Subject: Driverless pallet carrier for the packing hall

Hello,

We move full pallets between palletisers and fixed conveyors by forklift and want to stop. Please design a low, battery-driven, driverless vehicle that follows magnetic tape on the floor, carries one pallet and passes it on or off under power at either side. We expect to build about 120 a year. It should be a middle-priced product.

The load is 1,000 kg on a 1,100 x 1,100 mm pallet, stacked up to 1.5 m high, with its centre up to 100 mm off the middle. The pallet's bottom boards lie along the vehicle's direction of travel. Our stations carry at 462 mm above the floor, within 3 mm, and pallets arrive up to 10 mm out of line. A handover may take 10 seconds. The station's optical data link looks at the middle of the vehicle's side, 316 mm up. Our chargers press two contacts, 62 mm apart, 204 mm up.

The aisles allow 2.25 m length and 1.5 m width. Nothing on the vehicle may stand above 700 mm, and our mezzanine takes 750 kg empty. It should travel at 50 m/min or more in both directions, stop within 0.6 m fully laden, and work four hours between charges. The hall is dry but dusty, with the odd drip, and the floor has dips and joints of up to 15 mm. People walk there, so ISO 3691-4 applies.

Batteries must come out without lifting the vehicle, and a dead vehicle must be pushable by hand.

The builder is a sheet-metal and welding shop with some turning and moulding. It can't pay for large injection moulds at this volume, and it can't cast polyurethane.

Regards,
Plant engineering

**Design reasoning**

**What the load and the floor ask**

Laden, the vehicle weighs about 1,600 kg. Four cases size it: a load 100 mm off centre, a full stop with a 1.5 m stack, a 15 mm dip under one wheel, and a pallet leaving over one side.

**1. Passing the pallet sideways: two chains**

The bottom boards lie across the handover. On a roller deck they would lie parallel to the rollers and bump over each one, and a 1,100 mm pallet would need some fifteen rollers at 75 mm pitch. Two chain strands carry every board at two points. They stand 970 mm apart, inside the pallet's edges, with their tops at 462 mm.

Each strand is a duplex 10B chain on an HDPE strip. It runs round end idlers at Y ±595 and under a 17-tooth sprocket. One 35 mm shaft turns both strands, so they can't skew the pallet as two separate motors could.

- Torque needed: 9,810 N x 0.15 friction x 0.0432 m = 64 N m.
- Torque available: 1.75 N m x 50 x 0.9 x 23/17 x 0.97 = 103 N m.
- Starting peak: uncapped, it would put 200 N m on the shaft, where the 110 N m reducer allows only 110 x 23/17 x 0.97 = 144 N m. The driver therefore caps the motor at 2.2 N m. That is 2.2 x 50 = 110 N m at the reducer even without losses, and 130 N m at the shaft with them. The motor's 4 N m brake can put up to 4 x 50 / 0.9 = 222 N m on the reducer, whose emergency rating has to be checked.
- Speed: 44 rpm gives 12 m/min, so 1.3 m takes 6.5 s.

The stainless guides leave 1,136 mm for the pallet, 18 mm a side, and flare outward by 12° at both ends.

**2. Keeping grip, laden or empty: rockers**

Two drive wheels at mid-length turn the vehicle on the spot and drive it equally both ways. Four casters carry the corners.

Sprung drive wheels lose. Braking 1,600 kg at 1.7 m/s² takes 2.7 kN, or 5.4 kN of tyre load at a friction of 0.5. An empty 600 kg vehicle weighs 5.9 kN, so such springs would almost lift it off its casters.

Instead, each drive wheel shares a rocker with the caster at -X. The pivot lies 300 mm from the wheel and 350 mm from the caster's swivel. The tyres then carry 34 to 38% of the body's weight, depending on which way the casters trail, both empty and under a centred load. The ±2.5° swing follows a 20 mm dip under both wheels.

The arm is 20 mm S355 plate. Its pivot is a hardened 20 mm pin in two dry PTFE-lined bushes. The pivot load reaches 9 kN in travel. It is about 11 kN at a standstill, while a pallet leaves over a slightly low station: 11,000 / (2 x 20 x 20) = 14 MPa on the bushes.

**3. The drive wheels**

- Torque: 2.4 N m x 30 x 0.9 = 65 N m per wheel, taken as 64. That is 1,280 N for the pair, against about 470 N of rolling resistance at 3%.
- Speed: 100 rpm on a 200 mm wheel is 1.05 m/s.
- Bearings: each hub runs in two 6009 bearings, so the reducer carries no wheel load. The wheel's centre lies 6 mm outside the outer bearing's centre. With 5.2 kN on the wheel in travel, that bearing sees 5.2 x 44/38 = 6.0 kN.
- Track: at 1,000 mm, the two coaxial motors leave 212 mm between their backs for the cable loops.
- Tyre: polyurethane can't be cast here, so a 7 mm TPU tread is moulded onto a sand-cast iron core. Two grooves and 24 peg holes lock it.

**4. Stopping without tipping**

The brakes give 4 N m x 30 / 0.9 = 133 N m per wheel, which is 2.7 kN and 1.67 m/s². With the tall stack 100 mm off centre, the casters at +X lift at about 9.81 x 238/762 = 3.1 m/s². The brakes can't reach that.

**5. Fitting everything under 462 mm**

The chassis ends at 290 mm and the conveyor module fills the rest. The chassis is two 6 mm folded rails with 8 mm cross plates. A wheel arch in each rail lets the drive wheel out sideways. With the window for the charging contacts above it, 64 mm of web is left. During a handover one rail carries nearly the whole payload, which puts about 0.6 kN m there, or some 95 MPa.

Four 12 V, 100 Ah AGM batteries stand in pairs on either side of the drive bay. Lithium would be lighter, but the mass limit has room and AGM suits a middle price. Each inner chain cheek has a gap in its flange, closed by a screwed bridge, through which the batteries lift out.

**6. People, stops and wiring**

Each end has a laser scanner and two stop buttons. Safety edges ring the vehicle at 110 mm height. A stop button or an edge removes drive torque, closes the brakes and opens both main contactors. A key switch at each end releases the drive brakes from a battery tap, so a dead vehicle can be pushed. Flat batteries couldn't open the brakes, so a socket above each key switch takes a portable 24 V battery, whose plug cuts off the tap. The brake relay passes 6 A at most. A fused 7 Ah battery, not in the parts list yet, would last 7 / 6 = 1.2 h on paper, and at least half an hour at that current.

Each scanner's near field covers the vehicle's width and reaches 1.6 m ahead of the nose. The drivers then brake on a ramp; if that fails, the brakes close after 0.8 s. With 0.2 s allowed for the scanner and the brakes to act, the laden vehicle needs 1.05 x 1.0 + 0.33 = 1.38 m.

Fixed cables run through 44 mm grommets along the rails. The drive-motor leads hang in loops bent to 7.5 diameters, 90 mm for the 12 mm power lead, because the motors swing with the rockers.

**Making 120 a year**

- Frames, brackets and covers: laser-cut sheet, folded and welded. This needs no dedicated moulds, and screw holes stay in flat faces.
- Noses and cowls: vacuum-formed ABS over male tools, with 4° of side draft.
- Pins, hubs, housings and idlers: turned. Sprocket teeth are milled.
- Side bumpers: extruded EPDM. Wear strips: sawn profile.
- Lamp housings: printed PA12. The small lenses justify a small mould.
- Bought: motors, reducers, casters, bearings, chains, batteries, sensors, switchgear and safety edges.

**Assembly and service**

1. Weld and paint the chassis; bolt on the casters at +X.
2. Build each rocker on the bench, raise it from below, push in its pin through the rail and bolt on its caster.
3. Fit the control tray, floor sensors, battery pans, side panels, bumpers, scanners and noses.
4. Build the conveyor module separately and bolt it down with eight M12 screws.
5. Lower in the batteries; close the bridges.
6. Fit decks, guides, end walls, covers, hatch and cowls.

For a tyre change, the vehicle stands on its jacking pads and the side panel comes off. Chain slack is taken up by jack screws reached from above.

**Check against the brief**

- Size 2,002 x 1,344 x 602 mm: met, within 2,250 x 1,500 x 700 mm.
- Empty mass: 600 kg is the design figure. Volumes and catalogue weights add up to nearer 670 kg. Both are under 750 kg; to be weighed.
- Travel 63 m/min both ways, handover 6.5 s: met by calculation, against 50 m/min and 10 s.
- Pallet 10 mm out of line: met, with 18 mm a side.
- Carrying height: 462 mm nominal. Holding 3 mm isn't shown: tyre squash and wear are to be tested, and nothing adjusts the height, so the module needs shims.
- Stop within 0.6 m: not shown. At 1,670 kg it takes 1.05² / (2 x 1.6) = 0.34 m, and an assumed delay of 0.2 s adds 0.21 m. The real delay has to be worked out. It needs tyre friction of about 0.5, or 0.6 with the tall stack 100 mm off centre; to be tested. With less, it must travel slower.
- Joints 15 mm wide: met; a caster sinks 75 - √(75² - 7.5²) = 0.4 mm.
- Dips of 15 mm: met, up to 20 mm, under both wheels together. A dip on one side can lift a caster at +X, because the body stands on four points. One drive wheel then falls from about 18% to 11% of the weight. The remaining caster takes about 545 kg with the load centred and 660 kg with it 100 mm off, too much for a 600 kg caster. A full stop with the tall stack, whose pull acts 762 mm above the pivots, adds up to 2,700 x 762/880 = 2,340 N, or 240 kg, which makes 900 kg. All four casters are therefore 60 mm wide and rated at 1,000 kg: their load is met by calculation. There the lighter drive wheel needs a friction of 1,333 / (0.11 x 15,700) = 0.77 and will probably slide. The casters at +X need a mount that follows the dip, yet bears a pallet leaving sideways; grip is then to be tested.
- Four hours: not shown. 80% of 4.8 kWh at about 0.85 kW gives 4.5 h, before losses at 18 A. Aged to 80% of their capacity, the batteries last 3.6 h at most, so they need more capacity or earlier replacement; to be tested.
- Charger contacts and optical link: met, at 204 mm, 62 mm apart, and at 316 mm.
- Tape: a sensor at each end, 36 mm up; to be tested.
- Dust and drips: hatch, control board and pivots are shielded; the other units' ratings have to be checked.
- Battery change on its wheels: met. Pushing when dead: the brakes open from the vehicle's own batteries or, when these are flat, from the portable one; the push itself is to be tested. Rolling takes about 200 N empty, but 490 N laden: too much for one person, so the buyer must say who unloads it.
- ISO 3691-4: missed as drawn. The scanners look about 292 mm above the floor and pass over a person lying down. The nose edge is only 9 mm thick and can't absorb a full-speed stop. The scanners' field stops the laden vehicle short of anyone whom the beams meet, but not of that person. Before release, the beams must come below 200 mm, the diameter of the standard's lying test body. They then need a slot across the nose. How the scanner, the obstacle sensors and the corner bumpers share the room there, and what holds the nose together above the slot, has still to be worked out. The model doesn't have this yet.
- Cost: not costed; parts, work and tyre mould have to be priced.

One more weak spot remains: the TPU tread's life under load is unproven; its heating has to be worked out.

design.py (build123d, millimetres) builds the pieces and their assembly, and ends with product, the parts list, where each made piece names the folder of its shop programs. Its other words: bodies: what moves as one, the first standing still; joins: how the copies of a body hold; joints: a tree, each at 0 in the pose drawn; stops: copies that meet at the end of a range; couples: gears, screws, belts and cables; rolls: how it runs on the floor; cables: drawn only; order: each copy with the way it comes from, and how far; show: about six seconds of the product at work; along: threaded on before the wire is fixed; carries: the load of its use; yearly: how many are made in a year; spec: the ratings, loads, sizes and flows of such a product; drives: what moves each axis; tools: tool points with their payload. Part 1 of 5:

FILE: design.py
"""Low-profile pallet AGV: two drive wheels on rockers, four casters and a two-strand chain conveyor across the deck.

X is the travel direction, Z is up. From outside, the two ends and the two sides are alike, half a turn apart.
Plates and covers keep their heights from the floor, so that mating pieces share one list of holes.
"""
import math
from functools import cache

from build123d import *


# ---------------------------------------------------------------- main sizes
HALF_LENGTH = 760
CHASSIS_HALF, MODULE_HALF = 610, 660
CHASSIS_TOP, DECK_Z, CHAIN_TOP, WALL_TOP = 290, 450, 462, 560
CLEARANCE = 26
PAYLOAD = 1000  # kg, one pallet
SKIN, SKIN_BEND = 2, 2
EDGE_BREAK, SCREW_HOLE = 0.3, 14  # the open cut edges of large plates and covers are brushed off so far, but not in holes up to this size
CLEAR = {3: 3.4, 4: 4.5, 5: 5.5, 6: 6.6, 8: 9, 10: 11, 12: 13.5}  # ISO 273 clearance holes
DRILL_POINT = 0.3  # length over diameter, at 118 degrees
COVER_HOLE = 6  # the washer of an M4 cover screw hides it; it takes up the scatter of the welded frames
WELD_NUT = {8: (14, 6.5), 12: (19, 10)}  # DIN 929: flats, height

# ---------------------------------------------------------------- chassis frame
FRAME_BOTTOM, RAIL_T, RAIL_BEND, RAIL_FLANGE, RAIL_FOOT = 36, 6, 14, 70, 45
WEB_T, WEB_CORNER = 8, 16
WEB_HALF = CHASSIS_HALF - RAIL_T
WEB_Z = (FRAME_BOTTOM + RAIL_T, CHASSIS_TOP - RAIL_T)
DRIVE_BAY, BATTERY_BAY = 226, 486
END_INSIDE = HALF_LENGTH - WEB_T
GROMMET_HOLE, GROMMET_BORE, GROMMET_LIP = 44, 36, 3
TRUNK_Y, TRUNK_Z = 510, 245
NOSE_WAYS = [(-130, 145), (130, 145)]
# Windows and hand holes: size with corner radius, places
RAIL_HAND_HOLE, RAIL_HAND_Z = (140, 70, 20), 200
DRIVE_WINDOW, DRIVE_WINDOWS = (280, 76, 25), [(-170, 100), (170, 100)]
BAY_WINDOW, BAY_WINDOWS = (270, 160, 30), [(-160, 163), (160, 163)]
HAND_HOLE, MEMBER_HAND_HOLES = (200, 110, 25), [(y, 375) for y in (-520, -260, 0, 520)]
CASTER_ARCH = (230, 276, 30)
MODULE_BOLTS = [(x, 44) for x in (-700, -280, 280, 700)]
CASTER_X, CASTER_Y = 650, 410
CASTER_H, CASTER_D, CASTER_W, CASTER_TRAIL, CASTER_CROWN = 195, 150, 60, 70, 4
CASTER_PLATE = (110, 140, 8)
CASTER_HOLES = [(x, y) for x in (-40, 40) for y in (-52.5, 52.5)]  # castor top plate, 105 x 80
PAD_T, PAD_INSIDE = 10, 325
JACKING_PAD, JACKING_Y = (50, 50, 20), 535
LIFT_Y, LIFT_Z, LIFT_T, LIFT_FOOT, LIFT_REACH, LIFT_R, LIFT_HOLE = 385, 240, 12, 76, 36, 26, 22

# ---------------------------------------------------------------- drive units
TRACK, WHEEL_D, WHEEL_W, CORE_D, RIM_BORE = 1000, 200, 60, 186, 166
AXLE_Z = WHEEL_D / 2
PIVOT_X, SWING = -300, 2.5
PIVOT_PLATE_T, PLATE_RISE = 6, 46  # its underside above the pivots
PIVOT_SPAN = (-DRIVE_BAY - WEB_T - PIVOT_X, -BATTERY_BAY - PIVOT_X)  # from the pivot to either bulkhead
PLATE_BRIDGE, PLATE_ON_RAIL, WELD_LAND = -30, -60, 4  # from the pivot: where the plate stops over the arm, and along the rail
WHEEL_ARCH_R, PIN_WAY = WHEEL_D / 2 + 4, 34  # in the side rail: the wheel and the pivot pin come out sideways
ARM_T, ARM_DISC, ARM_CORNER, ARM_WAY, ARM_WAY_TOP = 20, 72, 6, 40, 230
ROCKER_PAD = (130, 150, 12)
# Outline of the arm, from the axle: the tail, the back under the pivot plate, the rise over the caster, and the belly
TAIL_END, TAIL_TOP, TAIL_BOTTOM, ARM_BACK, ARM_CREST, TIP_END, TIP_TOP = 214, 20, -4, 38, 157, -740, 135
ARM_FOOT, ARM_KNEE, ARM_BELLY = CASTER_H + ROCKER_PAD[2] - AXLE_Z, PIVOT_X - 40, -42
ARM_OUTLINE = [(TAIL_END, TAIL_TOP), (100, TAIL_TOP), (0, 60), (-120, ARM_BACK), (ARM_KNEE, ARM_BACK), (-490, 105), (-570, ARM_CREST), (-640, ARM_CREST), (-700, TIP_TOP), (TIP_END, TIP_TOP),
               (TIP_END, ARM_FOOT), (-580, ARM_FOOT), (-500, 27), (ARM_KNEE, ARM_BELLY), (0, -60), (180, TAIL_BOTTOM), (TAIL_END, TAIL_BOTTOM)]
BUFFER_D, BUFFER_H, BUFFERS = 25, 13, [(198, TAIL_TOP), (-726, TIP_TOP)]
# Along the axle, from the inner face of the arm
PILOT_D, PILOT_L, SPIGOT_D, FLANGE_D, FLANGE_END, BARREL_D, BARREL_END = 90, 4, 98, 140, 32, 92, 84
HUB_BEARING = (45, 75, 16)  # 6009
HUB_BEARINGS_AT = (24, 62)
HUB_FROM, HUB_FLANGE, WHEEL_FACE, WHEEL_END = 16, 86, 96, 106
HUB_FLANGE_D, HUB_SHOULDER_D, WHEEL_PILOT, WHEEL_SEAT, POCKET_FLOOR = 100, 53, 50, 104, 93
HOUSING_PCD, WHEEL_PCD = 120, 78
TREAD_GROOVES, GROOVE_DEPTH, PEG_D, PEG_DEPTH, PEGS = [(55, 59), (93, 97)], 3, 6, 4, 24  # they lock the tread to its core
AXLE_D, AXLE_KEY = 25, (8, 3.3)  # DIN 6885 keyway: width, depth in the hub
ARM_INSIDE = TRACK / 2 - WHEEL_END + WHEEL_W / 2
ARM_Y = ARM_INSIDE + ARM_T / 2
BOSS_D, BOSS_L, PIN_D = 44, 130, 20
BUSH_D, BUSH_L, BUSH_FLANGE, BUSH_COLLAR = 23, 20, 30, 1.5  # ISO 3547 flanged bush; its PTFE lining needs no grease
BOSS_Y = ARM_Y + 25  # in line with the load of wheel and caster
LUG_T, LUG_R, LUG_TAIL = 12, 28, 40
SEAL_CORD, SEAL_GAP = 2.5, 2  # an O-ring on each bush's flange keeps the dust out
LUG_GAP = BOSS_L + 2 * SEAL_GAP
LUG_YS = [s * (LUG_GAP + LUG_T) / 2 for s in (-1, 1)]
LEDGE = (46, 50, 10)
# Reducers: flange square, pilot, bolt circle, bolt, length, shaft diameter, shaft length, key width, ratio
DRIVE_REDUCER = (120, PILOT_D, HOUSING_PCD, 10, 130, AXLE_D, 59, AXLE_KEY[0], 30)
CONVEYOR_REDUCER = (90, 60, 100, 8, 110, 20, 38, 6, 50)
MOTOR_FLANGE, MOTOR_PILOT, MOTOR_PCD, MOTOR_SHAFT = 80, 70, 90, 19  # 80 mm servo flange
MOTOR_D, MOTOR_FLANGE_T, DRIVE_STACK, CONVEYOR_STACK, BRAKE_L, ENCODER_L = 78, 10, 125, 105, 38, 25
PLUG_REACH = 54

# ---------------------------------------------------------------- batteries and controls
BATTERY = (172, 330, 215)  # 12 V 100 Ah block
BATTERY_X, BATTERY_Y = (DRIVE_BAY + WEB_T + BATTERY_BAY) / 2, BATTERY[1] / 2
POLE_X, POLE_Y, POLE_H, POLE_FUSE_H = 58, 85, 12, 20
TAB, TAB_HOLE = (44, 30, 8), 26  # welded on the bulkheads; they carry the battery pans and the control tray
BAY_HALF, BAY_PLAY = (BATTERY_BAY - DRIVE_BAY - WEB_T) / 2, 2
PAN_T, PAN_Z, PAN_HALF, PAN_SIDE, PAN_TAB_Y = 4, 44, 372, 62, 395
PAN_HOLES = [(sx * (BAY_HALF - TAB_HOLE), sy * PAN_TAB_Y) for sx in (-1, 1) for sy in (-1, 1)]
FRAME_T, FRAME_RIM, LINER_T = 6, 18, 2
PACK = (BATTERY[0], 2 * BATTERY[1])
CLAMP_T, CLAMP_W, CLAMP_GAP, CLAMP_LIP, CLAMP_FOOT = 3, 90, 3, 32, 36  # gap, lip and foot are measured from the end of the pack
CLAMP_HOLES = [(x, 23) for x in (-28, 28)]
CLAMP_PAD, PAD_SQUEEZED = (80, 24, 6), 4
CLAMP_SCREWS = [(x, s * (BATTERY[1] + y)) for s in (-1, 1) for x, y in CLAMP_HOLES]
KEY_WAYS = [(-PIVOT_X - BATTERY_X, s * (BOSS_Y + LUG_YS[0])) for s in (-1, 1)]  # under the set screws of the inner pivot lugs
# A battery is raised out of its frame, moved inward and away from the shaft (at +X past the chain guard), and lifted out through the deck.
LIFT_OUT, LIFT_INWARD, LIFT_ASIDE = 10, 30, (75, 40)
BATTERY_TOP, FRAME_TOP = PAN_Z + PAN_T + BATTERY[2], PAN_Z + PAN_T + FRAME_T
TRAY_T, TRAY_Z, TRAY_HALF = 6, 201, 390
TRAY_TOP = TRAY_Z + TRAY_T
TRAY_HOLES = [(sx * (DRIVE_BAY - TAB_HOLE), sy * 150) for sx in (-1, 1) for sy in (-1, 1)]
TRAY_WAYS = [(-8, -225), (-8, 225)]
MOTOR_LEADS = [(12, "orange", 10), (5, "black", -4), (6, "green", -12)]  # power, brake, encoder: diameter, colour, place across
CABLE_BEND, POWER_BEND, LOOP_BEND = 3.1, 4, 7.5  # radii in diameters: a fixed lead, a motor's screened power lead, a loop that flexes
CLEAT, CLEAT_PITCH, LOOP_Z = (16, 60, 40), 48, 172
CLEATS = [(-75, s * 35) for s in (-1, 1)]  # far inboard of the motors' sockets, so the loops are wide
# Units on the tray: length, width, height, screw pitch, terminals along the top, places
UNITS = {
    "Servo driver": (150, 100, 44, 138, (-50, -25, 0, 25, 50), [(-120, 225), (-120, -225), (105, -225)]),  # 48 V, motor, encoder, STO with 24 V, CAN
    "Converter": (150, 100, 40, 138, (-40, 40), [(130, 335)]),
    "Safety controller": (140, 90, 60, 128, (-48, -24, 0, 24, 48), [(-120, -60)]),  # 24 V with the socket's pilot, brake relay, STO, CAN, contactors
    "Brake relay": (110, 60, 44, 98, (-30, -10, 10, 30), [(-140, -335)]),  # release, 24 V, control, brakes
    "Contactor": (84, 52, 58, 72, (-16, 16), [(150, -110), (150, -45), (-10, -335), (-10, 335)]),  # two main, then the left and the right charge contactor
    "Precharge unit": (84, 44, 34, 72, (-16, 16), [(150, 20)]),
    "Brake chopper": (130, 80, 40, 118, (0,), [(-140, 335)]),
    "Fuse holder": (90, 36, 34, 78, (-20, 20), [(35, -130)]),
    "Driver fuses": (122, 36, 30, 110, (-36, -18, 0, 18, 36), [(25, -65)]),
    "Control fuse": (70, 30, 28, 58, (-12, 12), [(20, 40), (20, 85)]),  # converter with monitor, brake release
    "Charge fuse": (70, 30, 28, 58, (-12, 12), [(135, -156)]),
    "Minus bar": (90, 30, 24, 78, (-22, 0, 22), [(150, 75)]),
    "Battery plug": (130, 44, 28, 118, (-40, 40), [(80, 140), (-80, -140)]),
    "Battery monitor": (110, 44, 30, 98, (-30, 0, 30), [(150, 205)]),
    "Link module": (130, 70, 30, 118, (-40, 0, 40), [(130, -335)]),
    "Radio": (90, 50, 26, 78, (-20, 20), [(75, 256)]),
}
FOOT_T, TERMINAL_H = 3, 8
BOARD, BOARD_AT, STANDOFF_H, STANDOFF_D = (150, 100, 1.6), (-120, 70), 12, 4.2
BOARD_HOLES = [(x, y) for x in (-70, 0, 70) for y in (-45, 45)]
BOARD_PLUGS = {"J1": (-52, -38), "J2": (-22, -38), "J3": (30, -38), "J4": (-36, 38), "J5": (36, 38), "J6": (54, -38), "J8": (14, -38)}
BOARD_LEADS = {"J1": (5, [0]), "J2": (5, [0]), "J3": (4, [0]), "J4": (3, [-5, 5]), "J5": (3, [-5, 5]), "J6": (5, [0]), "J8": (4, [0])}  # diameter, places along the plug
CASE, CASE_WALL, CASE_COLUMN, CASE_LID_T, LID_EAVES, NOTCH_PLAY = (162, 112, 37), 2, 12, 2, 4, 0.5  # round the board, against drips and dust
CASE_SCREWS = [(s * (CASE[0] + CASE_COLUMN - 2 * CASE_WALL) / 2, 0) for s in (-1, 1)]
SOUND_SLOT, SOUND_YS, SOUND_Z = (18, 3), (11, 17, 23, 29), 23  # for the beeper, to either side of a column and under the eaves of the lid
JUNCTION, JUNCTION_Z = (200, 60, 30, 188, (-70, -50, -30, -10, 10, 30, 50, 70)), 225
SENSOR_SHELF_Z, SHELF_T, SHELF_HALF, SHELF_REACH = 62, 3, 190, 70
SHELF_HOLES = [(y, 95) for y in (-60, 60)]
TAPE_SENSOR, MARKER_READER, MARKER_Y, SHELF_SCREW_X = (36, 170, 26), (40, 70, 26), 145, 45
SHELF_SCREWS = [-70, 70, MARKER_Y - 24, MARKER_Y + 24]

# ---------------------------------------------------------------- chassis sides
PANEL_SCREWS = [(x, 234) for x in (-722, -280, 280, 722)]
BUMPER_Z, BUMPER_H, BUMPER_OUT, BUMPER_EDGE = 110, 80, 48, 9
RIB_H, RIB_OUT = 18, 12  # the middle rib is the safety edge; it stands proud of the module and its screws
CARRIER_NECK, CARRIER_HEAD, CARRIER_T, CARRIER_SINK = 44, 58, 8, 13.5
CARRIER_SCREWS = [(x, BUMPER_Z) for x in (-700, -380, -140, 140, 380, 700)]
SWITCH_WAY, LEAD_HOLE, SOFT_HOLE = (-440, BUMPER_Z), 9, 6
CONTACT_Z, CONTACT_BLOCK, CONTACT_PLATE, CONTACT_PITCH, CONTACT_SUNK = 204, (160, 72, 12), (56, 66, 8), 62, 6
CONTACT_SCREWS = [(x, CONTACT_Z) for x in (-70, 70)]
CONTACT_WINDOW, TERMINAL_SLEEVE, TERMINAL_COLLAR, BLOCK_SLEEVE = (100, 44), 14, 3, 10
EYE, EYES_AT, EYE_PITCH = (16, 36, 9), [(-89, 183), (89, 204)], 10

# ---------------------------------------------------------------- nose and cowl, from the end of the frame
# Rows: height, reach, half width, corner radius. The first and last rows lie beyond the trimmed edges.
NOSE_ROWS = [(15, 210, 587, 181), (66, 232, 608, 198), (154, 232, 608, 198), (205, 223, 601, 191), (268, 88, 569, 100)]
NOSE_CREASES, NOSE_Z, NOSE_T = (20, 40, 14), (45, 247), 4
COWL_ROWS, COWL_EDGE, COWL_T = [(232, 142, 587, 134), (313, 124, 572, 118)], 7, 2.8  # a 4 mm sheet, thinned by forming
COWL_BOTTOM, COWL_TOP = 252, COWL_ROWS[1][0]
SIDE_DRAFT, RUN_ON, COVER_GAP = 4, 30, 3
RECESS_Y, RECESS_Z, RECESS_REACH, RECESS_TURN, RECESS_W, RECESS_DRAFT, RECESS_RIM = 452, 186, 165, 10, 132, 15, 7
PROBE, PROBE_UP, PROBE_NECK, PROBE_HOLE = (114, 27, 4), 18, 16, 16.5
CORNER_START, CORNER_R, CORNER_TIP, CORNER_ARC = 48, 168, 34, 80
CORNER_LEAD_X = -25
CORNER_RIB_FROM, CORNER_RIB_Z, CORNER_RIB_W, CORNER_RIB_T, CORNER_RIB_GAP = 254, 96, 38, 4, 2
STRIP_OUT = 9
CONSOLE_FOOT, CONSOLE_SLOPE, CONSOLE_Y, CONSOLE_W, CONSOLE_LEAN = 111, 22, -66, 284, 32
LID, LID_AT, LID_SCREWS = (168, 84, 1.5), (-31, 56), [(-55, 16), (66, -8)]
KEYPAD, KEYPAD_AT, KEY_PITCH = (56, 86, 2), (97, 56), 27
SOCKET_D, LID_NUT, NOSE_LEAD = 24, (26, 26, 4), 8
COWL_SCREW_X, COWL_SCREW_Y = 43, 331
COWL_SCREWS = [(-COWL_SCREW_X, s * COWL_SCREW_Y) for s in (-1, 1)]
DIMPLE_D, DIMPLE_DEPTH, DIMPLE_SLOPE, DIMPLE_BLEND = 24, 4, 22, 10  # each screw lies in a dish
PANEL, PANEL_AT, PANEL_DEPTH, PANEL_SLOPE = (248, 92, 7), (5, 56), 2, 25  # lid and keypad lie in a sunk panel
SCANNER_Y, SCANNER_Z, SCANNER_BACK, SCANNER_D, SCANNER_H, SCANNER_AXIS = 125, 257, 116, 74, 68, 39
SCANNER_HOLES = [(y, z) for y in (-25, 25) for z in (12, 38)]  # four M4
SCANNER_BAND = (30, 10)
LAMP_WINDOW, LAMP_RISE, LAMP_CORNER = (132, 35), 4.5, 6
LAMP_TURN, LAMP_BACK, LED_Z, LED_PITCH, LED_D = 35, (-82, 508), 282, 18, 12
LAMP_BOARD, LAMP_SCREW_X = (114, 24, 1.6), 51
OVAL, RECEIVER_AT, RECEIVER_X = (42, 21), (-421, 288), -129
NOSE_BRACKET_Y, NOSE_BRACKET_T, NOSE_BRACKET_BEND, NOSE_BRACKET_H, NOSE_BRACKET_LEG = 248, 6, 8, 64, 56
NOSE_BRACKET_HOLES = [(NOSE_BRACKET_Y - 38, BUMPER_Z + z) for z in (-18, 18)]
STAY_T, COWL_STAY_W, SCANNER_STAY_W = 6, 50, 100  # brackets of cowl and scanner
COWL_BRACKET_HOLES, SCANNER_BRACKET_HOLES = [(0, 244), (0, 268)], [(-30, 192), (30, 192)]

# ---------------------------------------------------------------- transfer module
MEMBER_T, MEMBER_BEND, MEMBER_TOP = 4, 4, 520
MEMBER_OUT = MODULE_HALF - SKIN
MEMBER_IN = MEMBER_OUT - MEMBER_T
MEMBER_END = HALF_LENGTH - SKIN - MEMBER_T
BEAM_TOP = DECK_Z - SKIN
MEMBER_LIP = BEAM_TOP - 3
STRAND_X, BEAM_GAP, INNER_FLANGE, OUTER_FLANGE = 485, 50, 125, 155
SEAM_X, WALL_IN, WALL_END_IN, WALL_STRAIGHT, WALL_LIP = 510, 598, 645, 480, 20
WALL_HALF = MEMBER_OUT - 1
COVER_SCREWS = [(s * x, z) for s in (-1, 1) for x, z in ((255, 400), (255, 312), (485, 412), (485, 350))]
CORNER_SCREWS = [(630, 400), (630, 329), (567, 312), (710, 312)]
WALL_SCREWS = [(y, 484) for y in (-533, 533)]
SERVICE_PLATE, SERVICE_AT = (125, 140), (288, 386)
# Behind the service plate
SERVICE_WINDOW, SERVICE_Z, MAGNET, MAGNET_PITCH, MAGNET_Z = (134, 100, 10), 356, (10, MEMBER_T), 80, 440
SWITCH_BRACKET, SWITCH_BRACKET_T = (52, 156, 80), 3
ISOLATOR_Y, ISOLATOR_D, ISOLATOR_FLANGE, ISOLATOR_PITCH, SWITCH_DEPTH, RELEASE_Y = -26, 44, (68, 68, 4), 56, 50, 42
RESCUE, RESCUE_D, RESCUE_Z, RESCUE_PITCH = (38, 18), 14, 27, 28  # socket for a portable battery, above the key switch
LINK_Z = 316
DECK_HALF, DECK_EDGE, STRIP_FROM, STRIP_HALF, SILL = 422, 617, 548, 634, (24, 1)
DECK_PLATE, DECK_PLATE_AT, DECK_PLATE_HOLES = (116, 116), (392, 291), [(-37, -41), (-37, 41)]
PLATE_SCREWS = [(DECK_PLATE_AT[0] + x, s * DECK_PLATE_AT[1] + y) for s in (-1, 1) for x, y in DECK_PLATE_HOLES]
DECK_SCREWS = [(x, s * y) for s in (-1, 1) for x, y in ((355, 548), (408, 197))]
# The batteries pass through a gap in the flange of each inner cheek
GAP_YS, GAP_X = (5, 440), 421
BRIDGE_PLAY, BRIDGE_CORNER, BRIDGE_LIP, BRIDGE_SEAT, BRIDGE_SCREW_X, BRIDGE_SINK = 1, 5, 30, 28, 380, 9.4
STRIP_SCREWS = [(640, -600), (640, 600)]
STRIP_WAY_X, STRIP_WAYS = 700, (-480, -70, 480)
HATCH_OPENING, BORDER, BORDER_WIDE, PULL, PULL_X = (360, 540), 18, 34, (30, 70), 118
LEDGE_T, LEDGE_LAP = 3, 25
# The hatch lies on a steel land; inside it, a step lower, magnets draw it down on a sponge seal
HATCH_LAND, HATCH_SEAL, SEAL_LEDGE_LAP = 4, (7, 4.5), 12
HATCH_MAGNET, HATCH_MAGNET_YS, MAGNET_EAR = (10, LEDGE_T), (-200, -60, 60, 200), 16
RIB_W, RIB_DEPTH, DECK_RIBS, HATCH_RIBS = 40, 30, (-470, -320, 320, 470), (-110, 110)
PROP, PROP_X, PROP_YS = (30, 4), 650, (-470, -110, 110, 470)
STOP_X, STOP_Y, STOP_HOLE, ANTENNA_Y = 690, 530, 22.3, 430  # IEC 60947-5-1 panel hole
GUIDE_X, GUIDE_Z, GUIDE_D, GUIDE_WALL = 582, 518, 28, 4
GUIDE_STRAIGHT, GUIDE_FLARE, GUIDE_BEND, GUIDE_END = 880, 12, 150, 177
POST_X, POST_Y, POST_T, POST_BEND, POST_LEG, POST_W, POST_FOOT = 600, 228, 6, 10, 60, 56, 110
POST_BOLTS, LUG_BOLTS = [(35, -42), (35, 42)], [(24, 0), (46, 0)]
GUIDE_STAY_Y, GUIDE_STAY_T, GUIDE_STAY_GAP, GUIDE_STAY_TOPS = 545, 6, 2, (530, 500)
BEAM_EYE, BEAM_EYE_Z, BEAM_EYE_YS, BEAM_EYE_PITCH, BEAM_EYE_FOOT = (44, 24, 20), 482, (-590, 0, 590), 32, 6.5

# ---------------------------------------------------------------- conveyor drive
# ISO 606 chains: pitch, roller, inner width, plate height, plate thickness, row centres
CHAIN_10B2 = (15.875, 10.16, 9.65, 15, 1.6, (-8.3, 8.3))
CHAIN_08B1 = (12.7, 8.51, 7.75, 12, 1.6, (0,))
SHAFT_Z, SHAFT_D, SHAFT_HALF, SHAFT_KEY = 352, 35, 577, (10, 3.3)  # DIN 6885 keyway: width, depth in the hub
KEY_H, KEY_SUNK, KEY_L = 8, 5, 28
# Sprockets: chain, teeth, tip diameter, bore, keyway, hub diameter, hub end, angle from keyway to a tooth gap
CHAIN_SPROCKET = (CHAIN_10B2, 17, 94, SHAFT_D, SHAFT_KEY, 60, 24, 180)
SHAFT_SPROCKET = (CHAIN_08B1, 23, 99, SHAFT_D, SHAFT_KEY, 60, 24, 90)
MOTOR_SPROCKET = (CHAIN_08B1, 17, 75, CONVEYOR_REDUCER[5], (6, 2.8), 46, 22, 180)
SET_SCREW_IN, FLANK_ANGLE = 6, 26
IDLER_D, IDLER_TREAD, IDLER_W, IDLER_WAY, CHAIN_WAY = 90, 75, 47, 40, 35  # the idler clears the pins of 10B-2, the wear strip only its plates
IDLER_BEARING, IDLER_PIN_D, IDLER_THREAD = (25, 52, 15), 31, 20  # 6205
IDLER_Z = CHAIN_TOP - CHAIN_10B2[3] - IDLER_TREAD / 2
# A new chain of 174 links is taut with the tensioner at TENSION_Z. The rest of its slot takes up 35, more than a pair of links, which can then be taken out.
IDLER_Y, SNUB_Y, SNUB_Z, TENSION_Z, TAKE_UP = 595, 94, 372, 337, (332, 372)
IDLERS = [(-IDLER_Y, IDLER_Z), (IDLER_Y, IDLER_Z), (SNUB_Y, TENSION_Z), (-SNUB_Y, SNUB_Z)]
PIN_PLAY = 0.5
JACK_BLOCK, JACK_OUT, JACK_Z, JACK_L, JACK_WAY = (34, 30, 12), 20, 404, 100, 14
NIP_GUARD = (48, 12, 4)
STRIP_L, STRIP_W, STRIP_H, STRIP_FLOOR, BAR_T = 1080, 42, 16, 10, 8
# The rollers run on two rails, and the plates hang clear of the floor; the screw heads lie 5 under the plates.
STRIP_RAIL, PLATES_CLEAR, STRIP_SINK, SINK_DEPTH = 8.5, 2, 11.5, 3
WELL_D, WELL_RISE = 14, 0.5  # each countersink lies in the point of a drilled well, whose wall ends so far above it
STRIP_Z = CHAIN_TOP - CHAIN_10B2[3] - PLATES_CLEAR - STRIP_FLOOR
RAIL_TOP = CHAIN_TOP - (CHAIN_10B2[3] + CHAIN_10B2[1]) / 2 - STRIP_Z
WEAR_SCREWS = [(0, y) for y in (-480, -240, 0, 240, 480)]
SHAFT_SLOT, BEARING_PAD = 44, (126, 116, 15)
FLANGE_HOLES = [(y, z) for y in (-46, 46) for z in (-46, 46)]  # UCF207, 92 square
MOTOR_Y, MOTOR_FACE, DRIVE_CHAIN_X = -317.3, 368, 400
MOUNT_T, MOUNT_BEND, MOUNT_H, MOUNT_FREE, MOUNT_LEG, MOUNT_END = 8, 15, 104, 80, 68, 195
MOUNT_PAD, MOUNT_PAD_Y, MOUNT_SLIDE = (120, 110, 10), -150, 10
MOUNT_HOLES = [(y, z) for y in (-25, 25) for z in (-36, 36)]
GUARD_T, GUARD_HALF, GUARD_END, GUARD_SCREWS = 1.5, 58, 66, [(68, z) for z in (-40, -14, 14, 40)]
TUBE_D, TUBE_WALL, TUBE_FLANGE, TUBE_SCREWS = 50, 1.5, (100, 70, 3), [(-40, 0), (40, 0)]


# ================================================================ sketches and features that many pieces use
def strip(plane, points, t, bend):
    """Section of folded sheet: the points follow one face, the metal lies to their left."""
    points = [Vector(*p) for p in points]
    ways = [(b - a).normalized() for a, b in zip(points, points[1:])]
    lefts = [Vector(-w.Y, w.X) for w in ways]
    other = [p + (a + b) * (t / (1 + a.dot(b))) for p, a, b in zip(points, lefts[:1] + lefts, lefts + lefts[-1:])]
    with BuildSketch(plane) as section:
        Polygon(*[(p.X, p.Y) for p in points + other[::-1]], align=None)
        for near, far, a, b in zip(points[1:], other[1:], ways, ways[1:]):
            inside, outside = (far, near) if a.cross(b).Z > 0 else (near, far)
            fillet(section.vertices().sort_by_distance(inside)[0], bend)
            fillet(section.vertices().sort_by_distance(outside)[0], bend + t)
    return section.sketch


def chamfered(profile):
    """Corners (radius, z) of a turned profile; a third number is the chamfer at that corner."""
    points = []
    for before, corner, after in zip(profile[-1:] + profile, profile, profile[1:] + profile[:1]):
        here = Vector(*corner[:2])
        cut = [here + (Vector(*p[:2]) - here).normalized() * corner[2] for p in (before, after)] if corner[2:] else [here]
        points += [(p.X, p.Y) for p in cut]
    return points


def half_section(profile):
    """The sketch of a turned profile, to be revolved about Z."""
    points = chamfered(profile)
    clockwise = sum((b[0] - a[0]) * (b[1] + a[1]) for a, b in zip(points, points[1:] + points[:1])) > 0
    with BuildSketch(Plane.XZ) as section:
        Polygon(*(points[::-1] if clockwise else points), align=None)
    return section.sketch


def ring(bore, outside, z0, z1, edge=0.3):
    """Profile of a plain sleeve with broken edges."""
    return [(bore / 2, z0, edge), (outside / 2, z0, edge), (outside / 2, z1, edge), (bore / 2, z1, edge)]


def holes(plane, points, d, depth):
    """Holes at points of a plane, so deep to both sides of it."""
    with Locations(plane), Locations(*points):
        Hole(d / 2, depth)


def break_edges(piece, t, size):
    """Chamfers the cut edges of sheet of thickness t on both sides; size 0 leaves the blank as the laser cuts it."""
    if size:
        cuts = [face for face in piece.faces() if 2 * face.area < t * sum(edge.length for edge in face.edges())]
        skins = {edge for face in piece.faces() if face not in cuts for edge in face.edges()}
        chamfer([edge for face in cuts for edge in face.edges() if edge in skins and not (edge.is_closed and 2 * edge.radius <= SCREW_HOLE)], size)


def circle_of(pcd, count, first=45):
    return [(pcd / 2 * math.cos(a), pcd / 2 * math.sin(a)) for a in (math.radians(first + 360 * k / count) for k in range(count))]


def both_sides(points):
    return [(s * a, b) for s in (-1, 1) for a, b in points]


def shifted(points, du, dv):
    return [(u + du, v + dv) for u, v in points]


UP = (Align.CENTER, Align.CENTER, Align.MIN)
DOWN = (Align.CENTER, Align.CENTER, Align.MAX)


# ================================================================ chassis frame
EYE_SCREWS = [(x, z + EYE_PITCH) for x, z in EYES_AT]
EYE_LEADS = [(x, z - EYE_PITCH) for x, z in EYES_AT]


def make_side_rail(edge=EDGE_BREAK):
    """With the side panel off and the vehicle on its jacking pads, the drive wheel is unbolted and drawn out through the arch."""
    with BuildPart() as rail:
        outside = [(RAIL_FLANGE, CHASSIS_TOP), (0, CHASSIS_TOP), (0, FRAME_BOTTOM), (RAIL_FOOT, FRAME_BOTTOM)]
        extrude(strip(Plane.YZ, outside, RAIL_T, RAIL_BEND), HALF_LENGTH, both=True)
        with BuildSketch(Plane.XZ):
            with Locations((0, CONTACT_Z)):
                RectangleRounded(*CONTACT_WINDOW, 10)
            with Locations(*both_sides([(BATTERY_X, RAIL_HAND_Z)])):
                RectangleRounded(*RAIL_HAND_HOLE)
            SlotCenterToCenter(2 * AXLE_Z, 2 * WHEEL_ARCH_R, rotation=90)
        extrude(amount=-RAIL_FOOT, mode=Mode.SUBTRACT)
        holes(Plane.XZ, both_sides([(PIVOT_X, AXLE_Z)]), PIN_WAY, RAIL_T)
        holes(Plane.XZ, PANEL_SCREWS + CARRIER_SCREWS + CONTACT_SCREWS, 6, RAIL_T)
        holes(Plane.XZ, EYE_SCREWS, 4, RAIL_T)
        holes(Plane.XZ, EYE_LEADS + [SWITCH_WAY], LEAD_HOLE, RAIL_T)
        holes(Plane.XY.offset(CHASSIS_TOP), MODULE_BOLTS, CLEAR[12], RAIL_T)
        break_edges(rail, RAIL_T, edge)
    return rail.part


def web_outline():
    """A cross plate stands between the flanges of the rails; its corners clear their bends."""
    with BuildSketch(Plane.YZ) as web:
        with Locations((0, sum(WEB_Z) / 2)):
            Rectangle(2 * WEB_HALF, WEB_Z[1] - WEB_Z[0])
        chamfer(web.vertices(), WEB_CORNER)
    return web.sketch


def bulkhead(window, windows, edge, arch_top=None):
    """A cross plate with two windows and the holes of the trunk cables; the swing arms pass under its arches, if it has any."""
    with BuildPart() as plate:
        extrude(web_outline(), WEB_T)
        with BuildSketch(Plane.YZ):
            with Locations(*windows):
                RectangleRounded(*window)
            if arch_top:
                with Locations(*both_sides([(ARM_Y, WEB_Z[0])])):
                    RectangleRounded(ARM_WAY, 2 * (arch_top - WEB_Z[0]), 10)
        extrude(amount=WEB_T, mode=Mode.SUBTRACT)
        holes(Plane.YZ, both_sides([(TRUNK_Y, TRUNK_Z)]), GROMMET_HOLE, WEB_T)
        break_edges(plate, WEB_T, edge)
    return plate.part


def make_drive_bulkhead(edge=EDGE_BREAK):
    return bulkhead(DRIVE_WINDOW, DRIVE_WINDOWS, edge)


def make_caster_bulkhead(edge=EDGE_BREAK):
    return bulkhead(BAY_WINDOW, BAY_WINDOWS, edge)


def make_pivot_bulkhead(edge=EDGE_BREAK):
    return bulkhead(DRIVE_WINDOW, DRIVE_WINDOWS, edge, AXLE_Z + PLATE_RISE)


def make_arm_bulkhead(edge=EDGE_BREAK):
    return bulkhead(BAY_WINDOW, BAY_WINDOWS, edge, ARM_WAY_TOP)


def make_end_plate(edge=EDGE_BREAK):
    with BuildPart() as plate:
        extrude(web_outline(), WEB_T)
        with BuildSketch(Plane.YZ), Locations((-CASTER_Y, WEB_Z[0]), (CASTER_Y, WEB_Z[0])):
            RectangleRounded(*CASTER_ARCH)  # the caster wheels swing through
        extrude(amount=WEB_T, mode=Mode.SUBTRACT)
        holes(Plane.YZ, NOSE_WAYS, GROMMET_HOLE, WEB_T)
        holes(Plane.YZ, both_sides(NOSE_BRACKET_HOLES), 6, WEB_T)
        holes(Plane.YZ, both_sides(shifted(COWL_BRACKET_HOLES, COWL_SCREW_Y, 0)) + shifted(SCANNER_BRACKET_HOLES, SCANNER_Y, 0) + SHELF_HOLES, 6, WEB_T)
        holes(Plane.YZ, both_sides([(JUNCTION[3] / 2, JUNCTION_Z)]), 4, WEB_T)
        break_edges(plate, WEB_T, edge)
    return plate.part


def make_caster_pad():
    """Origin on the swivel axis, +Y toward the rail; it is turned over for the other hand."""
    x0, x1 = BATTERY_BAY + WEB_T - CASTER_X, END_INSIDE - CASTER_X
    with BuildPart() as pad:
        with BuildSketch() as outline:
            with Locations((x0, PAD_INSIDE - CASTER_Y)):
                Rectangle(x1 - x0, WEB_HALF - PAD_INSIDE, align=Align.MIN)
            chamfer(outline.vertices().group_by(Axis.Y)[-1], 12)
        extrude(amount=PAD_T / 2, both=True)
        holes(Plane.XY, CASTER_HOLES, 10, PAD_T)
    return pad.part


def make_pivot_plate():
    """Ties two lugs to the rail and to both bulkheads of the bay; the arm rises beside it. Origin over the pivot, +Y toward the rail; it is turned over for the other hand."""
    near, far = PIVOT_SPAN
    edge, rail, arm = (LUG_GAP + 2 * LUG_T) / 2 + WELD_LAND, WEB_HALF - BOSS_Y, ARM_Y + ARM_WAY / 2 - BOSS_Y
    with BuildPart() as plate:
        with BuildSketch() as outline:
            Polygon((near, -edge), (near, rail), (PLATE_ON_RAIL, rail), (far, edge), (far, arm), (PLATE_BRIDGE, arm), (PLATE_BRIDGE, -edge), align=None)
            fillet(outline.vertices().sort_by_distance((PLATE_BRIDGE, arm))[0], 8)
        extrude(amount=PIVOT_PLATE_T / 2, both=True)
    return plate.part


def make_pivot_lug():
    """Origin on the pin; it hangs under the pivot plate and spans the bay from bulkhead to bulkhead."""
    near, far = PIVOT_SPAN
    with BuildPart() as lug:
        with BuildSketch():
            Polygon((near, -LUG_R), (near, PLATE_RISE), (far, PLATE_RISE), (far, PLATE_RISE - LUG_TAIL), (-LUG_R, -LUG_R), align=None)
        extrude(amount=LUG_T / 2, both=True)
        Hole(PIN_D / 2)
        holes(Plane.XZ.offset(LUG_R), [(0, 0)], 6, LUG_R)
    return lug.part


def make_jacking_pad():
    """Reaches below the side panel, so that a toe jack or a stand bears on the frame."""
    with BuildPart() as pad:
        with BuildSketch():
            RectangleRounded(*JACKING_PAD[:2], 6)
        extrude(amount=-JACKING_PAD[2])
    return pad.part


def make_lifting_lug():
    """Takes a shackle for hoisting or towing once the cowl is off. Origin on the end plate."""
    with BuildPart() as lug:
        with BuildSketch():
            Polygon((0, LIFT_FOOT / 2), (-LIFT_REACH, LIFT_R), (-LIFT_REACH, -LIFT_R), (0, -LIFT_FOOT / 2), align=None)
            with Locations((-LIFT_REACH, 0)):
                Circle(LIFT_R)
        extrude(amount=LIFT_T / 2, both=True)
        holes(Plane.XY, [(-LIFT_REACH, 0)], LIFT_HOLE, LIFT_T)
    return lug.part


def make_stop_ledge():
    with BuildPart() as ledge:
        with BuildSketch():
            RectangleRounded(*LEDGE[:2], 6)
        extrude(amount=LEDGE[2])
    return ledge.part


def make_tab():
    """Origin on its thread; the welded end is at -X."""
    with BuildPart() as tab:
        with BuildSketch() as outline:
            with Locations((-TAB_HOLE, 0)):
                Rectangle(*TAB[:2], align=(Align.MIN, Align.CENTER))
            fillet(outline.vertices().group_by(Axis.X)[-1], 6)
        extrude(amount=TAB[2])
        Hole(8 / 2)
    return tab.part


# ================================================================ drive unit
def make_swing_arm(edge=EDGE_BREAK):
    """Origin on the axle. The same plate serves both sides."""
    with BuildPart() as arm:
        with BuildSketch() as outline:
            Polygon(*ARM_OUTLINE, align=None)
            Circle(ARM_DISC)
            fillet(outline.vertices(), ARM_CORNER)
        extrude(amount=ARM_T / 2, both=True)
        Hole(SPIGOT_D / 2 + 0.2)
        holes(Plane.XY, [(PIVOT_X, 0)], BOSS_D + 0.4, ARM_T)
        holes(Plane.XY, circle_of(HOUSING_PCD, 4), CLEAR[10], ARM_T)
        for x, top in BUFFERS:
            holes(Plane.XZ.offset(-top), [(x, 0)], 6, 2 * ARM_T)
        break_edges(arm, ARM_T, edge)
    return arm.part


def make_rocker_pad():
    """Welded under the arm; origin on the swivel axis of its caster."""
    with BuildPart() as pad:
        with BuildSketch():
            RectangleRounded(*ROCKER_PAD[:2], 10)
        extrude(amount=ROCKER_PAD[2])
        holes(Plane.XY, CASTER_HOLES, 10, ROCKER_PAD[2])
    return pad.part


BOSS = [(BUSH_D / 2, -BOSS_L / 2, 0.8), (BOSS_D / 2, -BOSS_L / 2, 1), (BOSS_D / 2, BOSS_L / 2, 1), (BUSH_D / 2, BOSS_L / 2, 0.8)]
BUSH_TIGHT, RUNNING = 0.04, 0.04  # the bore of the bush is drawn as it is once pressed in; the pin is f7
BUSH = [(PIN_D / 2, BUSH_COLLAR, 0.5), (PIN_D / 2, -BUSH_L, 0.3), ((BUSH_D + BUSH_TIGHT) / 2, -BUSH_L, 0.5), ((BUSH_D + BUSH_TIGHT) / 2, 0), (BUSH_FLANGE / 2, 0), (BUSH_FLANGE / 2, BUSH_COLLAR)]
PIN_L = LUG_GAP + 2 * LUG_T + 3
PIVOT_PIN = [(0, 5), (0, -PIN_L), ((PIN_D - RUNNING) / 2, -PIN_L, 1.5), ((PIN_D - RUNNING) / 2, 0), (14, 0), (14, 5, 1)]
BORE_CLIP = {75: (78, 2.5), 52: (55, 2)}  # DIN 472: groove, thickness
SHAFT_CLIP = (42.5, 1.75)  # DIN 471 for 45: groove, thickness
CLIP_PLAY = 0.15
HUB_SEAT_END = HUB_BEARINGS_AT[1] + HUB_BEARING[2]
BORE_GROOVE = (HUB_BEARINGS_AT[0] - BORE_CLIP[75][1] - CLIP_PLAY, HUB_BEARINGS_AT[0])
HUB_GROOVE = (HUB_BEARINGS_AT[0] - SHAFT_CLIP[1] - CLIP_PLAY, HUB_BEARINGS_AT[0])
SEAT_R, JOURNAL_R, SPIGOT_END, PILOT_FLOOR = HUB_BEARING[1] / 2, HUB_BEARING[0] / 2 + 0.005, 0.5, PILOT_L + 0.5
# The spigot reaches through the arm and takes the pilot of the reducer, so shaft and bearings are in line.
HOUSING = [(SEAT_R, PILOT_FLOOR, 1), (PILOT_D / 2, PILOT_FLOOR), (PILOT_D / 2, SPIGOT_END, 0.5), (SPIGOT_D / 2, SPIGOT_END, 1), (SPIGOT_D / 2, ARM_T),
           (FLANGE_D / 2, ARM_T, 0.5), (FLANGE_D / 2, FLANGE_END, 1), (BARREL_D / 2, FLANGE_END), (BARREL_D / 2, BARREL_END, 1), (SEAT_R - 4, BARREL_END, 0.5), (SEAT_R - 4, HUB_SEAT_END), (SEAT_R, HUB_SEAT_END),
           (SEAT_R, BORE_GROOVE[1]), (BORE_CLIP[75][0] / 2, BORE_GROOVE[1]), (BORE_CLIP[75][0] / 2, BORE_GROOVE[0]), (SEAT_R, BORE_GROOVE[0])]
HUB_END, HUB_RELIEF = WHEEL_FACE + 6, 62
HUB = [(AXLE_D / 2, HUB_FROM, 1), (JOURNAL_R, HUB_FROM, 1), (JOURNAL_R, HUB_GROOVE[0]), (SHAFT_CLIP[0] / 2, HUB_GROOVE[0]), (SHAFT_CLIP[0] / 2, HUB_GROOVE[1]),
       (JOURNAL_R, HUB_GROOVE[1]), (JOURNAL_R, HUB_SEAT_END), (HUB_SHOULDER_D / 2, HUB_SEAT_END), (HUB_SHOULDER_D / 2, HUB_FLANGE), (HUB_FLANGE_D / 2, HUB_FLANGE, 0.5),
       (HUB_FLANGE_D / 2, WHEEL_FACE, 0.5), (WHEEL_PILOT / 2 - 0.05, WHEEL_FACE), (WHEEL_PILOT / 2 - 0.05, HUB_END, 1), (17, HUB_END, 0.5), (17, HUB_RELIEF), (AXLE_D / 2, HUB_RELIEF)]
HUB_SPACER = ring(HUB_BEARING[0] + 0.3, HUB_SHOULDER_D, HUB_BEARINGS_AT[0] + HUB_BEARING[2], HUB_BEARINGS_AT[1], 0.5)
HOUSING_SPACER = ring(HUB_BEARING[1] - 9, HUB_BEARING[1] - 0.2, HUB_SPACER[0][1], HUB_BEARINGS_AT[1], 0.5)
WHEEL_FROM = WHEEL_END - WHEEL_W
RIM_GROOVES = [point for a, b in TREAD_GROOVES for point in ((CORE_D / 2, a), (CORE_D / 2 - GROOVE_DEPTH, a), (CORE_D / 2 - GROOVE_DEPTH, b), (CORE_D / 2, b))]
RIM = [(CORE_D / 2, WHEEL_FROM), *RIM_GROOVES, (CORE_D / 2, WHEEL_END)]  # its edges stay square, for the tyre's mould to shut off on
CORE = [(RIM_BORE / 2, WHEEL_FROM), *RIM, (WHEEL_PILOT / 2, WHEEL_END, 0.5), (WHEEL_PILOT / 2, WHEEL_FACE, 1),
        (WHEEL_SEAT / 2, WHEEL_FACE), (WHEEL_SEAT / 2, POCKET_FLOOR), (RIM_BORE / 2 - 1.5, POCKET_FLOOR, 5)]
PEG = [(0, 0), (PEG_D / 2, 0), (PEG_D / 2, PEG_DEPTH), (0, PEG_DEPTH + DRILL_POINT * PEG_D)]  # blind, and ending in the drill's point
PEG_PLANES = [Plane((x, y, WHEEL_END - WHEEL_W / 2), z_dir=(-x, -y, 0)) for x, y in circle_of(CORE_D, PEGS, 180 / PEGS)]


def turned(profile):
    with BuildPart() as piece:
        revolve(half_section(profile), Axis.Z)
    return piece.part


def keyway(bore, width, depth):
    """Broaches a DIN 6885 keyway along Z, on the +X side of the bore, through the piece in hand."""
    Box(bore / 2 + depth, width, 400, align=(Align.MIN, Align.CENTER, Align.CENTER), mode=Mode.SUBTRACT)


def make_pivot_boss():
    return turned(BOSS)


def make_pivot_pin():
    return turned(PIVOT_PIN)


def make_bearing_housing():
    with BuildPart() as housing:
        revolve(half_section(HOUSING), Axis.Z)
        holes(Plane.XY, circle_of(HOUSING_PCD, 4), CLEAR[10], FLANGE_END)
    return housing.part


def make_hub():
    with BuildPart() as hub:
        revolve(half_section(HUB), Axis.Z)
        keyway(AXLE_D, *AXLE_KEY)
        holes(Plane.XY, circle_of(WHEEL_PCD, 6, 0), 8, WHEEL_FACE)
    return hub.part


def make_hub_spacer():
    return turned(HUB_SPACER)


def make_housing_spacer():
    return turned(HOUSING_SPACER)


def make_wheel_core():
    peg = turned(PEG)
    with BuildPart() as core:
        revolve(half_section(CORE), Axis.Z)
        holes(Plane.XY, circle_of(WHEEL_PCD, 6, 0), CLEAR[8], WHEEL_END)
        with Locations(*PEG_PLANES):
            add(peg, mode=Mode.SUBTRACT)
    return core.part

def make_tyre():
    """Bonded to the primed core; two ribs keep it from walking off, and pegs in the rim from creeping round."""
    peg = turned(PEG)
    with BuildPart() as tyre:
        revolve(half_section([*RIM, (WHEEL_D / 2, WHEEL_END), (WHEEL_D / 2, WHEEL_FROM)]), Axis.Z)
        fillet(tyre.edges().filter_by(GeomType.CIRCLE).group_by(SortBy.RADIUS)[-1], 4)
        with Locations(*PEG_PLANES):
            add(peg)
    return tyre.part


# ================================================================ trays and brackets in the chassis
def make_battery_pan(edge=EDGE_BREAK):
    """Hangs under four tabs, and stays in the vehicle when the batteries are changed."""
    half = BAY_HALF - BAY_PLAY
    with BuildPart() as pan:
        extrude(strip(Plane.XZ, [(-half, PAN_Z + PAN_SIDE), (-half, PAN_Z), (half, PAN_Z), (half, PAN_Z + PAN_SIDE)], PAN_T, PAN_T), PAN_HALF, both=True)
        with BuildSketch(Plane.XY.offset(PAN_Z)):
            RectangleRounded(2 * (half - 2 * PAN_T - 1), 2 * PAN_TAB_Y + TAB[1], 5)
        extrude(amount=PAN_T)
        holes(Plane.XY.offset(PAN_Z), PAN_HOLES + CLAMP_SCREWS + KEY_WAYS, CLEAR[8], PAN_T)
        break_edges(pan, PAN_T, edge)
    return pan.part


def make_battery_frame():
    """Lies in the pan and keeps two batteries from sliding."""
    with BuildPart() as frame:
        with BuildSketch():
            RectangleRounded(PACK[0] + 2 * FRAME_RIM, PACK[1] + 2 * CLAMP_FOOT, 8)
            RectangleRounded(PACK[0] + 2 * LINER_T, PACK[1] + 2 * LINER_T, 2 * LINER_T, mode=Mode.SUBTRACT)
        extrude(amount=FRAME_T)
        holes(Plane.XY, CLAMP_SCREWS, CLEAR[8], FRAME_T)
    return frame.part


def make_battery_clamp():
    """Origin on the frame, at the end of the pack. The clamp under the deck bridge comes off; the far battery slides out from under the other one."""
    lip = BATTERY_TOP + PAD_SQUEEZED - FRAME_TOP
    with BuildPart() as clamp:
        extrude(strip(Plane.YZ, [(-CLAMP_LIP, lip), (CLAMP_GAP, lip), (CLAMP_GAP, 0), (CLAMP_FOOT, 0)], CLAMP_T, CLAMP_T), CLAMP_W / 2, both=True)
        holes(Plane.XY, CLAMP_HOLES, CLEAR[8], CLAMP_T)
    return clamp.part


UNIT_SCREWS = [(x + s * unit[3] / 2, y) for unit in UNITS.values() for x, y in unit[5] for s in (-1, 1)]
CLEAT_SCREWS = [(x, y + s * CLEAT_PITCH / 2) for x, y in CLEATS for s in (-1, 1)]


def make_control_tray():
    """An aluminium plate: it spreads the heat of the drivers to the air under the vehicle."""
    floor = Plane.XY.offset(TRAY_Z)
    with BuildPart() as tray:
        with BuildSketch(floor):
            RectangleRounded(2 * (DRIVE_BAY - 3 * BAY_PLAY), 2 * TRAY_HALF, 8)
        extrude(amount=TRAY_T)
        holes(floor, TRAY_HOLES, CLEAR[8], TRAY_T)
        holes(floor, UNIT_SCREWS + CLEAT_SCREWS + shifted(CASE_SCREWS, *BOARD_AT), 4, TRAY_T)
        holes(floor, shifted(BOARD_HOLES, *BOARD_AT), STANDOFF_D, TRAY_T)
        holes(floor, TRAY_WAYS, GROMMET_HOLE, TRAY_T)
    return tray.part


def make_control_board():
    with BuildPart() as board:
        with BuildSketch():
            RectangleRounded(*BOARD[:2], 2)
        extrude(amount=BOARD[2])
        holes(Plane.XY, BOARD_HOLES, 3.2, BOARD[2])
    return board.part


def make_board_case():
    """A wall round the board, clamped between tray and lid; the leads lie in notches of its rim."""
    length, width, height = CASE
    with BuildPart() as case:
        with BuildSketch():
            RectangleRounded(length, width, 3 * CASE_WALL)
            with Locations(*CASE_SCREWS):
                RectangleRounded(CASE_COLUMN, CASE_COLUMN, CASE_WALL)
            RectangleRounded(length - 2 * CASE_WALL, width - 2 * CASE_WALL, 2 * CASE_WALL, mode=Mode.SUBTRACT)
        extrude(amount=height)
        holes(Plane.XY, CASE_SCREWS, CLEAR[4], height)
        for name, (d, offsets) in BOARD_LEADS.items():
            x, y = BOARD_PLUGS[name]
            with BuildSketch(Plane.XZ), Locations(*[(x + dx, height) for dx in offsets]):
                SlotCenterToCenter(d + NOTCH_PLAY, d + NOTCH_PLAY, rotation=90)
            extrude(amount=-math.copysign(width, y), mode=Mode.SUBTRACT)
        with BuildSketch(Plane.YZ), Locations(*both_sides([(y, SOUND_Z) for y in SOUND_YS])):
            SlotOverall(*SOUND_SLOT, rotation=90)
        extrude(amount=length, mode=Mode.SUBTRACT)
    return case.part


def make_case_lid():
    """Clear, so that the board's power lamp shows through the hatch opening."""
    with BuildPart() as lid:
        with BuildSketch():
            RectangleRounded(2 * CASE_SCREWS[1][0] + CASE_COLUMN + 2 * LID_EAVES, CASE[1] + 2 * LID_EAVES, 6)
        extrude(amount=CASE_LID_T)
        holes(Plane.XY, CASE_SCREWS, CLEAR[4], CASE_LID_T)
    return lid.part


def make_sensor_shelf(edge=EDGE_BREAK):
    """Carries the tape sensor and the marker reader; the slots set their height."""
    with BuildPart() as shelf:
        extrude(strip(Plane.XZ, [(0, SENSOR_SHELF_Z + 50), (0, SENSOR_SHELF_Z), (SHELF_REACH, SENSOR_SHELF_Z)], SHELF_T, 4), SHELF_HALF, both=True)
        with BuildSketch(Plane.YZ), Locations(*SHELF_HOLES):
            SlotOverall(18, CLEAR[6], rotation=90)
        extrude(amount=SHELF_T, mode=Mode.SUBTRACT)
        floor = Plane.XY.offset(SENSOR_SHELF_Z)
        holes(floor, [(SHELF_SCREW_X, y) for y in SHELF_SCREWS], CLEAR[4], SHELF_T)
        holes(floor, [(SHELF_SCREW_X, 0), (SHELF_SCREW_X, MARKER_Y)], 15, SHELF_T)
        break_edges(shelf, SHELF_T, edge)
    return shelf.part


def make_nose_bracket():
    """Origin on the end plate; the front leg is bonded into the nose. Its screws are reached from above, with the cowl off."""
    reach = NOSE_ROWS[1][1] - NOSE_T
    with BuildPart() as bracket:
        extrude(strip(Plane.XY, [(0, -NOSE_BRACKET_LEG), (0, 0), (-reach, 0), (-reach, -NOSE_BRACKET_LEG)], NOSE_BRACKET_T, NOSE_BRACKET_BEND), NOSE_BRACKET_H / 2, both=True)
        holes(Plane.YZ, shifted(NOSE_BRACKET_HOLES, -NOSE_BRACKET_Y, -BUMPER_Z), CLEAR[6], NOSE_BRACKET_T)
    return bracket.part


def make_cowl_bracket():
    top = COWL_TOP - DIMPLE_DEPTH - COWL_T
    with BuildPart() as bracket:
        extrude(strip(Plane.XZ, [(0, COWL_BRACKET_HOLES[0][1] - 12), (0, top), (-COWL_SCREW_X - 17, top)], STAY_T, STAY_T), COWL_STAY_W / 2, both=True)
        holes(Plane.YZ, COWL_BRACKET_HOLES, CLEAR[6], STAY_T)
        holes(Plane.XY.offset(top), [(-COWL_SCREW_X, 0)], 4, STAY_T)
    return bracket.part


SCANNER_PLUG = (0, 25)


def make_scanner_bracket():
    step, front = 222, STAY_T - SCANNER_BACK
    with BuildPart() as bracket:
        extrude(strip(Plane.XZ, [(0, step - 44), (0, step), (front, step), (front, SCANNER_Z + 47)], STAY_T, STAY_T), SCANNER_STAY_W / 2, both=True)
        holes(Plane.YZ, SCANNER_BRACKET_HOLES, CLEAR[6], STAY_T)
        holes(Plane.YZ.offset(front), shifted(SCANNER_HOLES, 0, SCANNER_Z), CLEAR[4], STAY_T)
        holes(Plane.YZ.offset(front), shifted([SCANNER_PLUG], 0, SCANNER_Z), 18, STAY_T)
    return bracket.part


# ================================================================ chassis sides
def make_side_panel(edge=EDGE_BREAK):
    with BuildPart() as panel:
        extrude(strip(Plane.YZ, [(0, CHASSIS_TOP - 2), (0, CLEARANCE), (24, CLEARANCE)], SKIN, SKIN_BEND), HALF_LENGTH, both=True)
        with BuildSketch(Plane.XZ), Locations((0, CONTACT_Z)):
            RectangleRounded(*CONTACT_WINDOW, 10)
        extrude(amount=-SKIN, mode=Mode.SUBTRACT)
        holes(Plane.XZ, PANEL_SCREWS + CARRIER_SCREWS + CONTACT_SCREWS, CLEAR[6], SKIN)
        holes(Plane.XZ, EYE_SCREWS, CLEAR[4], SKIN)
        holes(Plane.XZ, EYE_LEADS + [SWITCH_WAY], LEAD_HOLE, SKIN)
        break_edges(panel, SKIN, edge)
    return panel.part
